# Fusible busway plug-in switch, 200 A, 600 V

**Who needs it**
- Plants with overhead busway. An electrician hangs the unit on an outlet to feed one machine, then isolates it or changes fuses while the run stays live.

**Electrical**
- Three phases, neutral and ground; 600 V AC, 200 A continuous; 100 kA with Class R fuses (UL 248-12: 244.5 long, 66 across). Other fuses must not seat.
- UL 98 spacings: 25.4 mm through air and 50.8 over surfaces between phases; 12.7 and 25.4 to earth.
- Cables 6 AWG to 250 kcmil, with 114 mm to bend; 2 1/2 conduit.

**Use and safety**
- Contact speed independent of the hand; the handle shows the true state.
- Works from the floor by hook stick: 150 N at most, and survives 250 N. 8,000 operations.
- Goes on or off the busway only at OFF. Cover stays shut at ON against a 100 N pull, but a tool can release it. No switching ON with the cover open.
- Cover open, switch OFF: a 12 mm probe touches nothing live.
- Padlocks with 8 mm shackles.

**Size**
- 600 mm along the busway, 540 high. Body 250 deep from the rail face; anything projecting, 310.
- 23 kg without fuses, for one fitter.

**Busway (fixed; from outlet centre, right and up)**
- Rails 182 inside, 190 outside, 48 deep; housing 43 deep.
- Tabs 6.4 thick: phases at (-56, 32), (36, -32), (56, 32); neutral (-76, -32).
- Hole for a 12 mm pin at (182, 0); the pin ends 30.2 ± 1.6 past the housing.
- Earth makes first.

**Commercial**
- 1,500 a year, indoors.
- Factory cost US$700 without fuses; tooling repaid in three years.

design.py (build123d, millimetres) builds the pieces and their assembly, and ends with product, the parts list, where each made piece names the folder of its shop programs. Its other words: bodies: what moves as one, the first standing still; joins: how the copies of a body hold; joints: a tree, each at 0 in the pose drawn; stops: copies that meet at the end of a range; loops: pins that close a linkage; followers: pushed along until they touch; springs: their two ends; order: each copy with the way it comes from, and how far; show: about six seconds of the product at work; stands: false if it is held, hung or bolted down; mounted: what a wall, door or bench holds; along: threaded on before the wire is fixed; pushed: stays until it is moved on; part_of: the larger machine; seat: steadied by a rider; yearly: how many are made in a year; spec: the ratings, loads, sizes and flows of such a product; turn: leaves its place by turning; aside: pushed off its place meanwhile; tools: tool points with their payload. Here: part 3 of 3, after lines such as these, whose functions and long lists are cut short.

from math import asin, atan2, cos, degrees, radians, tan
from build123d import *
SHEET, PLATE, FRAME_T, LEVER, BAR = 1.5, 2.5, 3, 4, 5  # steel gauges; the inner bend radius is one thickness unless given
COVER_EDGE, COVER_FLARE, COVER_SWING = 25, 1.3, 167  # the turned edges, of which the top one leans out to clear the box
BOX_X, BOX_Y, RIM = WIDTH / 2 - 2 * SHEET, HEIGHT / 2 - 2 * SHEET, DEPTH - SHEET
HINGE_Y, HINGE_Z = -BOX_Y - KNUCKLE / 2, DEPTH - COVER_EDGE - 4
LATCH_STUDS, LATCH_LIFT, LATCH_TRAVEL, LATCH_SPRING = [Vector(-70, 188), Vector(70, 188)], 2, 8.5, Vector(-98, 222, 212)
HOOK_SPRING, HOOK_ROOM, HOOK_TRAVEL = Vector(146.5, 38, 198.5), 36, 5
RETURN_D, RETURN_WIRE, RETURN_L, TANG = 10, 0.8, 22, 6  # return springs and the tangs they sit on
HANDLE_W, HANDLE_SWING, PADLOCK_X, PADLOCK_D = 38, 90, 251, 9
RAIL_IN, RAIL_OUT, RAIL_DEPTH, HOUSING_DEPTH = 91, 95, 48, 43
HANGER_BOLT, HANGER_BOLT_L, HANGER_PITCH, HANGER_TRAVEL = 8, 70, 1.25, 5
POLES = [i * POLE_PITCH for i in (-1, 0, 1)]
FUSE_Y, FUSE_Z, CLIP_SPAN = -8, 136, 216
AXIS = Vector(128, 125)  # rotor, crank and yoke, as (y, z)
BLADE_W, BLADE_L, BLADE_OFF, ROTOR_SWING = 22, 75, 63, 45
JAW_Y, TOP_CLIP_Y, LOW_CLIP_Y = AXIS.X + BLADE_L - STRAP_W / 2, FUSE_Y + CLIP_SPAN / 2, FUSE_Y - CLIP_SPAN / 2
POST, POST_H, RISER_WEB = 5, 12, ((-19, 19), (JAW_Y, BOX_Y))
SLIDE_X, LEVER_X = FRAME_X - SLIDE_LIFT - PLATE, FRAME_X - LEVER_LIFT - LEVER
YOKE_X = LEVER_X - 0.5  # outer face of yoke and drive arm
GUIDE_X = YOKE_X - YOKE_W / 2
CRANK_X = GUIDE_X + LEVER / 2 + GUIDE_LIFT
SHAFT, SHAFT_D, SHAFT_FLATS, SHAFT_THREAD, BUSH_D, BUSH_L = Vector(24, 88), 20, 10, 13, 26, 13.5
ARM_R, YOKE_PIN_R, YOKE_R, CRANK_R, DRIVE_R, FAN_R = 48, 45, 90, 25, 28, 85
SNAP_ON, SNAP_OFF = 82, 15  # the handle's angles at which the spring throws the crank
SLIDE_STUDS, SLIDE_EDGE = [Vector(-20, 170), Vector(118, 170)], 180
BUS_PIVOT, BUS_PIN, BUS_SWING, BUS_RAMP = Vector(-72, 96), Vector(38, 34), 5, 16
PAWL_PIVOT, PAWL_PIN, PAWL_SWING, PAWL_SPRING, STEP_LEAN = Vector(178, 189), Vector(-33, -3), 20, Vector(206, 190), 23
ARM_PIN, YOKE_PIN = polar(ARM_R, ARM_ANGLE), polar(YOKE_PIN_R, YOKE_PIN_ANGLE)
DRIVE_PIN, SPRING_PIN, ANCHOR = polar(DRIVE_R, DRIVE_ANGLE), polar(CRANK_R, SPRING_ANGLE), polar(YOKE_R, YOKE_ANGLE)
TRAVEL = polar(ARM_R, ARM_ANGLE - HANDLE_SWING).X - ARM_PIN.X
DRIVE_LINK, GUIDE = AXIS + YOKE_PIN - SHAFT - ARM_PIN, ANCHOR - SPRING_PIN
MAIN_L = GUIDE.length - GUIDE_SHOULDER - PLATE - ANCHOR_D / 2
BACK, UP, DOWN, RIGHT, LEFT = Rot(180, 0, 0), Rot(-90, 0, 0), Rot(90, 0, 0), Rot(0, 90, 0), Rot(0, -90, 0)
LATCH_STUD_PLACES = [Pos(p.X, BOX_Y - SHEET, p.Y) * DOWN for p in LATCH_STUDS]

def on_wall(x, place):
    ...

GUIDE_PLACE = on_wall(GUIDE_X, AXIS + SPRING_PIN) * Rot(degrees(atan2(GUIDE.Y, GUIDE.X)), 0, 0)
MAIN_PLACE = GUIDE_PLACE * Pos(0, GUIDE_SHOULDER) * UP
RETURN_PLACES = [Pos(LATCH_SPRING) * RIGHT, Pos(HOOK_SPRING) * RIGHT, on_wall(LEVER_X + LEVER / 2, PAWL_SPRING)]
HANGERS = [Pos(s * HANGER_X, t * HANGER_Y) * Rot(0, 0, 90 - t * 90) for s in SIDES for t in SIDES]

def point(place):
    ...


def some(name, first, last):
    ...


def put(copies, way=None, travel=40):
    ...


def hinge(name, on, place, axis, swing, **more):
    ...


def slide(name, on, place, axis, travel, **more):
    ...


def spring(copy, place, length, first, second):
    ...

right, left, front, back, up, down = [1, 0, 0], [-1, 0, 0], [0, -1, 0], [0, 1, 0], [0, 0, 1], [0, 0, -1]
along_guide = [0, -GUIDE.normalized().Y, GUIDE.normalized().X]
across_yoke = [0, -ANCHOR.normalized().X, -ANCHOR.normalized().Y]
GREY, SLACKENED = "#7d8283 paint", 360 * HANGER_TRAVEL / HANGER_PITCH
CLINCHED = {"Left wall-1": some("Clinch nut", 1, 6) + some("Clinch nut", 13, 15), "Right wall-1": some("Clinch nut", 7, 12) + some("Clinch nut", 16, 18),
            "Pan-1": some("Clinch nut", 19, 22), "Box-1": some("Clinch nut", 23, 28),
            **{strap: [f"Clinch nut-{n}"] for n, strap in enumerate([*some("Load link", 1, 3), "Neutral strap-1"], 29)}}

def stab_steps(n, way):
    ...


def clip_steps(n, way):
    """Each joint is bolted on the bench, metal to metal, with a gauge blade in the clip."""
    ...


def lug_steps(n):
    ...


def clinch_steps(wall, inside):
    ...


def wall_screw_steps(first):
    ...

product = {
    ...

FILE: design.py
    "joints": [
        # The crank waits while the handle charges the main spring, which presses both against their stops at ON and at OFF
        hinge("handle", "box", on_wall(BOX_X, SHAFT), left, [0, HANDLE_SWING], after={"crank": 0}, holds_by=["Spring seat-1", "Anchor pin-1"]),
        slide("slide", "box", on_wall(SLIDE_X, SLIDE_STUDS[0]), up, [0, TRAVEL]),
        hinge("link", "handle", on_wall(LEVER_X, SHAFT + ARM_PIN), right, [-1, 85]),
        hinge("yoke", "box", on_wall(YOKE_X, AXIS), right, [0, 100]),
        hinge("crank", "box", on_wall(CRANK_X, AXIS), left, [0, ROTOR_SWING], after={"handle": SNAP_OFF}, holds_by=["Main spring-1", "Spring guide-1"]),
        hinge("guide", "crank", GUIDE_PLACE, right, [0, 180]),
        slide("seat", "guide", MAIN_PLACE * Pos(0, 0, MAIN_L), along_guide, [YOKE_R - CRANK_R - GUIDE.length, 0]),
        hinge("rotor", "box", on_wall(0, AXIS), left, [0, ROTOR_SWING]),
        hinge("busway hook", "box", on_wall(LEVER_X, BUS_PIVOT), right, [0, BUS_SWING]),
        hinge("pawl", "box", on_wall(LEVER_X, PAWL_PIVOT), right, [0, PAWL_SWING]),
        slide("latch", "box", LATCH_STUD_PLACES[0], left, [0, LATCH_TRAVEL]),
        hinge("cover", "box", Pos(0, HINGE_Y, HINGE_Z), right, [0, COVER_SWING], after={"latch": LATCH_TRAVEL}, holds_by=["Latch-1", "Cover-1"]),  # unlatched, it is let down by hand
        slide("cover hook", "cover", Pos(HOOK_SPRING), left, [0, HOOK_TRAVEL]),
        *[slide(f"fuse {n}", "box", Pos(x, TOP_CLIP_Y, FUSE_Z), front, [0, 40], comes_out=True, holds_by=[f"Clip-{6 + n}", f"Fuse-{n}"],
                after={"latch": LATCH_TRAVEL, "cover": 90}) for n, x in enumerate(POLES, 1)],
        # A slackened hook drops its tongue out of the bracket and turns clear of the rail; it could turn all round
        *[hinge(f"hanger {n}", "box", p, back, {"slide": [0, HANGER_TRAVEL], "turn": [-90, 90]}, type="turn-slide",
                after={f"bolt {n}": SLACKENED, f"hanger {n}.slide": HANGER_TRAVEL}, holds_by=[f"Hanger hook-{n}", f"Hanger bracket-{(n + 1) // 2}"])
          for n, p in enumerate(HANGERS, 1)],
        *[hinge(f"bolt {n}", f"hanger {n}", p, front, [0, 360 * (HANGER_BOLT_L - RAIL_DEPTH) / HANGER_PITCH], type="screw", pitch=HANGER_PITCH, comes_out=True) for n, p in enumerate(HANGERS, 1)],
    ],
    "loops": [
        {"type": "slot", "between": ["slide", "handle"], "at": point(on_wall(SLIDE_X + PLATE / 2, SHAFT + ARM_PIN)), "axis": right, "along": front},
        {"between": ["link", "yoke"], "at": point(on_wall(LEVER_X + LEVER / 2, AXIS + YOKE_PIN)), "axis": right},
        {"type": "slot", "between": ["guide", "yoke"], "at": point(on_wall(GUIDE_X, AXIS + ANCHOR)), "axis": right, "along": along_guide},
    ],
    "followers": [
        {"joint": "rotor", "between": ["Rotor-1", "Drive pin-1"], "pushed": True},
        {"joint": "busway hook", "between": ["Lever pin-1", "Slide-1"], "pushed": True},
        {"joint": "seat", "between": ["Spring seat-1", "Anchor pin-1"], "toward": 1},
        {"joint": "pawl", "between": ["Pawl-1", "Cover-1"], "toward": 1},
    ],
    "stops": [
        *[{"joint": "handle", "at": at, "between": ["Slide-1", "Slide stud-1"]} for at in (0, HANDLE_SWING)],
        *[{"joint": "crank", "at": at, "between": ["Crank-1", f"Buffer-{n}"]} for n, at in ((1, 0), (2, ROTOR_SWING))],
        *[{"joint": "cover hook", "at": at, "between": ["Cover hook-1", "Interlock bracket-1"]} for at in (0, HOOK_TRAVEL)],
        {"joint": "cover", "at": 0, "between": ["Cover-1", "Box-1"]},
        *[{"joint": "latch", "at": at, "between": ["Latch-1", "Latch stud-1"]} for at in (0, LATCH_TRAVEL)],
    ],
    "springs": [
        spring("Main spring-1", MAIN_PLACE, MAIN_L, "guide", "seat"),
        spring("Return spring-1", RETURN_PLACES[0], RETURN_L, "box", "latch"),
        spring("Return spring-2", RETURN_PLACES[1], RETURN_L, "cover", "cover hook"),
        spring("Return spring-3", RETURN_PLACES[2], RETURN_L, "box", "pawl"),
        *[spring(f"Hanger spring-{n}", p * BACK, RAIL_DEPTH, "box", f"hanger {n}") for n, p in enumerate(HANGERS, 1)],
    ],
    "order": [
        *[{"group": f"phase {p}", "steps": [put(f"Strap {p}-1"), *stab_steps(n, way), *clip_steps(n, down)]} for n, p, way in ((1, "A", right), (2, "B", right), (3, "C", left))],
        *[{"group": f"link {n}", "steps": [put(f"Link-{n}"), *clip_steps(3 + n, up), *clip_steps(6 + n, down)]} for n in (1, 2, 3)],
        *[{"group": f"load link {n}", "steps": [put(f"Load link-{n}"), *clip_steps(9 + n, down), *lug_steps(n)]} for n in (1, 2, 3)],
        {"group": "neutral", "steps": [put("Neutral strap-1"), *stab_steps(4, right), lug_steps(4)[0], put("Stab block-1", back, 90), put(some("Tapping screw", 12, 13), front)]},
        {"group": "load end", "steps": [put("Load base-1"), *[put(f"@load link {n}", front, 70) for n in (1, 2, 3)], put(some("Tapping screw", 26, 31), front, 70)]},
        *[{"group": f"chute {i + 1}", "steps": [put(f"Chute side-{2 * i + 1}"), put(some("Arc plate", 5 * i + 1, 5 * i + 5), right), put(f"Chute side-{2 * i + 2}", right)]}
          for i in range(3)],
        {"group": "rotor", "steps": [put(some("Blade", 1, 3)), put("Rotor-1", front, 100)]},  # it is moulded round the blades
        {"group": "pan", "steps": [put("Pan-1"), put(CLINCHED["Pan-1"], front, 60)]},
        {"group": "left wall", "steps": clinch_steps("Left wall-1", right)},
        {"group": "interior", "steps": [
            put("Line base-1"), *[put(f"@link {n}", front, 80) for n in (1, 2, 3)], put(some("Tapping screw", 20, 25), front, 80),
            *[{"put": [f"@phase {p}"], "path": [[0, -POST_H - 1, 0], [0, 0, 60]]} for p in "BAC"], put(some("Tapping screw", 32, 34), up),
            put("Line shield-1", up, 60), put(some("Tapping screw", 35, 36), back, 70),
            put("@pan", down, 260), put("@load end", front), put(some("Tapping screw", 1, 8), back),
            put("@neutral", back, 110), *lug_steps(4)[1:], put(some("Tapping screw", 9, 11), front, 60),
            put("@rotor", front, 100), *[put(f"@chute {n}", front, 120) for n in (1, 2, 3)],
            put(some("Bearing cap", 1, 2), front, 80), put(some("Tapping screw", 37, 40), front, 90), put("Arc cover-1", front, 80), put(some("Tapping screw", 18, 19), front, 90)]},
        {"group": "crank", "steps": [put("Crank-1"), put("Crank pin-1", left), put("Crank hub-1", left), put("Drive pin-1", left, 60)]},
        {"group": "yoke", "steps": [put("Yoke-1"), put("Yoke pin-1", right)]},
        {"group": "toggle", "steps": [
            put("Spring guide-1"), put("@crank", right, 60), put("Retaining ring-5", up, 12), put("Main spring-1", along_guide, 90), put("Spring seat-1", along_guide),
            put("@yoke", across_yoke, 70), put("Anchor pin-1", right, 50), put("Crank ring-1", front, 12)]},
        {"group": "drive arm", "steps": [put("Drive arm-1"), put("Link pin-1", right), put("Drive link-1", right)]},
        *[{"group": name, "steps": [put(f"{name}-1"), put(f"Lever pin-{n}", right)]} for n, name in enumerate(("Busway hook", "Pawl"), 1)],
        {"group": "mechanism", "steps": [
            *clinch_steps("Right wall-1", left), put("Frame-1", left), put("Bush-1", right),
            put([*some("Slide stud", 1, 2), *some("Lever stud", 1, 2), "Crank stud-1", *some("Stop stud", 1, 2)], left),
            put("Lock bracket-1", right), put(some("Long rivet", 1, 2), right), put("Slide-1", left), put("Shaft-1", left),
            put("@drive arm", left), put("Screw-29", left), put("@Busway hook", left), put("@Pawl", left), put("Return spring-3", left),  # squeezed onto its tangs
            put("@toggle", left, 60), put(some("Buffer", 1, 2), left),
            put([*some("Retaining ring", 1, 4), *some("Crank ring", 2, 4)], front, 12), put("Handle-1", right, 70), put("Screw-30", right)]},
        {"group": "pin", "steps": [put("Pin bracket-1"), put("Alignment pin-1", back)]},
        {"group": "latch", "steps": [put("Latch-1"), put("Return spring-1", left)]},
        {"group": "cover", "steps": [
            put("Cover-1"), put("Cover hook-1", back), put("Return spring-2", left), put("Interlock bracket-1", back), put(some("Rivet", 1, 3), front),
            *[put([f"Hinge cover leaf-{n}", f"Hinge box leaf-{n}"], back) for n in (1, 2)], put(some("Rivet", 4, 9), down)]},
        put("Box-1"), put(CLINCHED["Box-1"], front), put(some("Latch stud", 1, 2), down), put("@latch", down), put(some("Retaining ring", 6, 7), left, 10),
        put("Latch bracket-1", left), put(some("Rivet", 10, 11), up),
        {"put": ["@interior"], "path": [[0, -39, -18], [0, -240, 0]]}, put(some("Screw", 19, 22), back), put(some("Tapping screw", 14, 17), back),
        put("Lug-5", front, 230), put("Terminal bolt-21", back), put("Nut-1", front, 230), put(some("Lug screw", 1, 5), front, 230),
        put("@left wall", left), *wall_screw_steps(1), put("@mechanism", right, 60), *wall_screw_steps(7),
        put(some("Ground plate", 1, 2), back), put("@pin", back), put(some("Screw", 23, 28), back, 60),
        put("Hanger bracket-1", left), put(some("Screw", 13, 15), left), put("Hanger bracket-2", right), put(some("Screw", 16, 18), right),
        put(some("Hanger spring", 1, 4), back), put(some("Hanger hook", 1, 4), back), put(some("Hanger bolt", 1, 4), front, 80),
        put(some("Fuse", 1, 3), front, 140), put("@cover", front, 70) | {"aside": {"Latch-1": [-LATCH_TRAVEL, 0, 0]}}, put(some("Rivet", 12, 17), down),
    ],
    "show": [
        *[{"move": {"handle": handle, "crank": crank}, "seconds": seconds} for handle, crank, seconds in (
            (SNAP_ON, 0, 1), (HANDLE_SWING, ROTOR_SWING, 0.2), (SNAP_OFF, ROTOR_SWING, 1), (0, 0, 0.2))],
        {"move": {"latch": LATCH_TRAVEL}, "seconds": 0.3}, {"move": {"cover": 90}, "seconds": 1.2},
        {"move": {"fuse 2": 40}, "seconds": 0.5}, {"move": {"fuse 2": 0}, "seconds": 0.5},
        {"move": {"cover": 0}, "seconds": 1.2}, {"move": {"latch": 0}, "seconds": 0.3},
    ],
    "stands": False,
    "mounted": some("Hanger bracket", 1, 2),  # the busway's rails are clamped between these and the hooks
    "part_of": "busway",
    "spec": {
        "volts": 600, "amps": 200, "hz": 60, "ka": 100, "bil_kv": 6, "watts_lost": 100, "cooling": "AN", "ip": "IP20", "grams": 28200,  # with 2700 of fuses
        "mates": [
            *[[copy, "busway plug-in tab 6.4"] for copy in some("Stab", 1, 4)], *[[copy, "busway rail"] for copy in some("Hanger hook", 1, 4)],
            ["Alignment pin-1", "busway alignment hole"], ["Clip-10", "Class R clips 200 A 600 V"], ["Lug-1", "lug M6"], ["Lug-1", "cable 6 AWG to 250 kcmil"]],
        "swap": {"pull": front, "grip": "Box-1", "release": "handle", "live": False, "tools": True},
        "work": [{"drive": "handle", "by": "arm", "out": "seat", "travel": GUIDE.length + CRANK_R - YOKE_R},  # charges the main spring
                 {"drive": "crank", "by": "spring", "out": "rotor", "travel": ROTOR_SWING, "newtons": 8400, "rated": 12600}],  # N mm: jaws of 80 N a face at a friction of 0.25
        "loads": [{"joint": "handle", "newtons": 250}],
    },
}
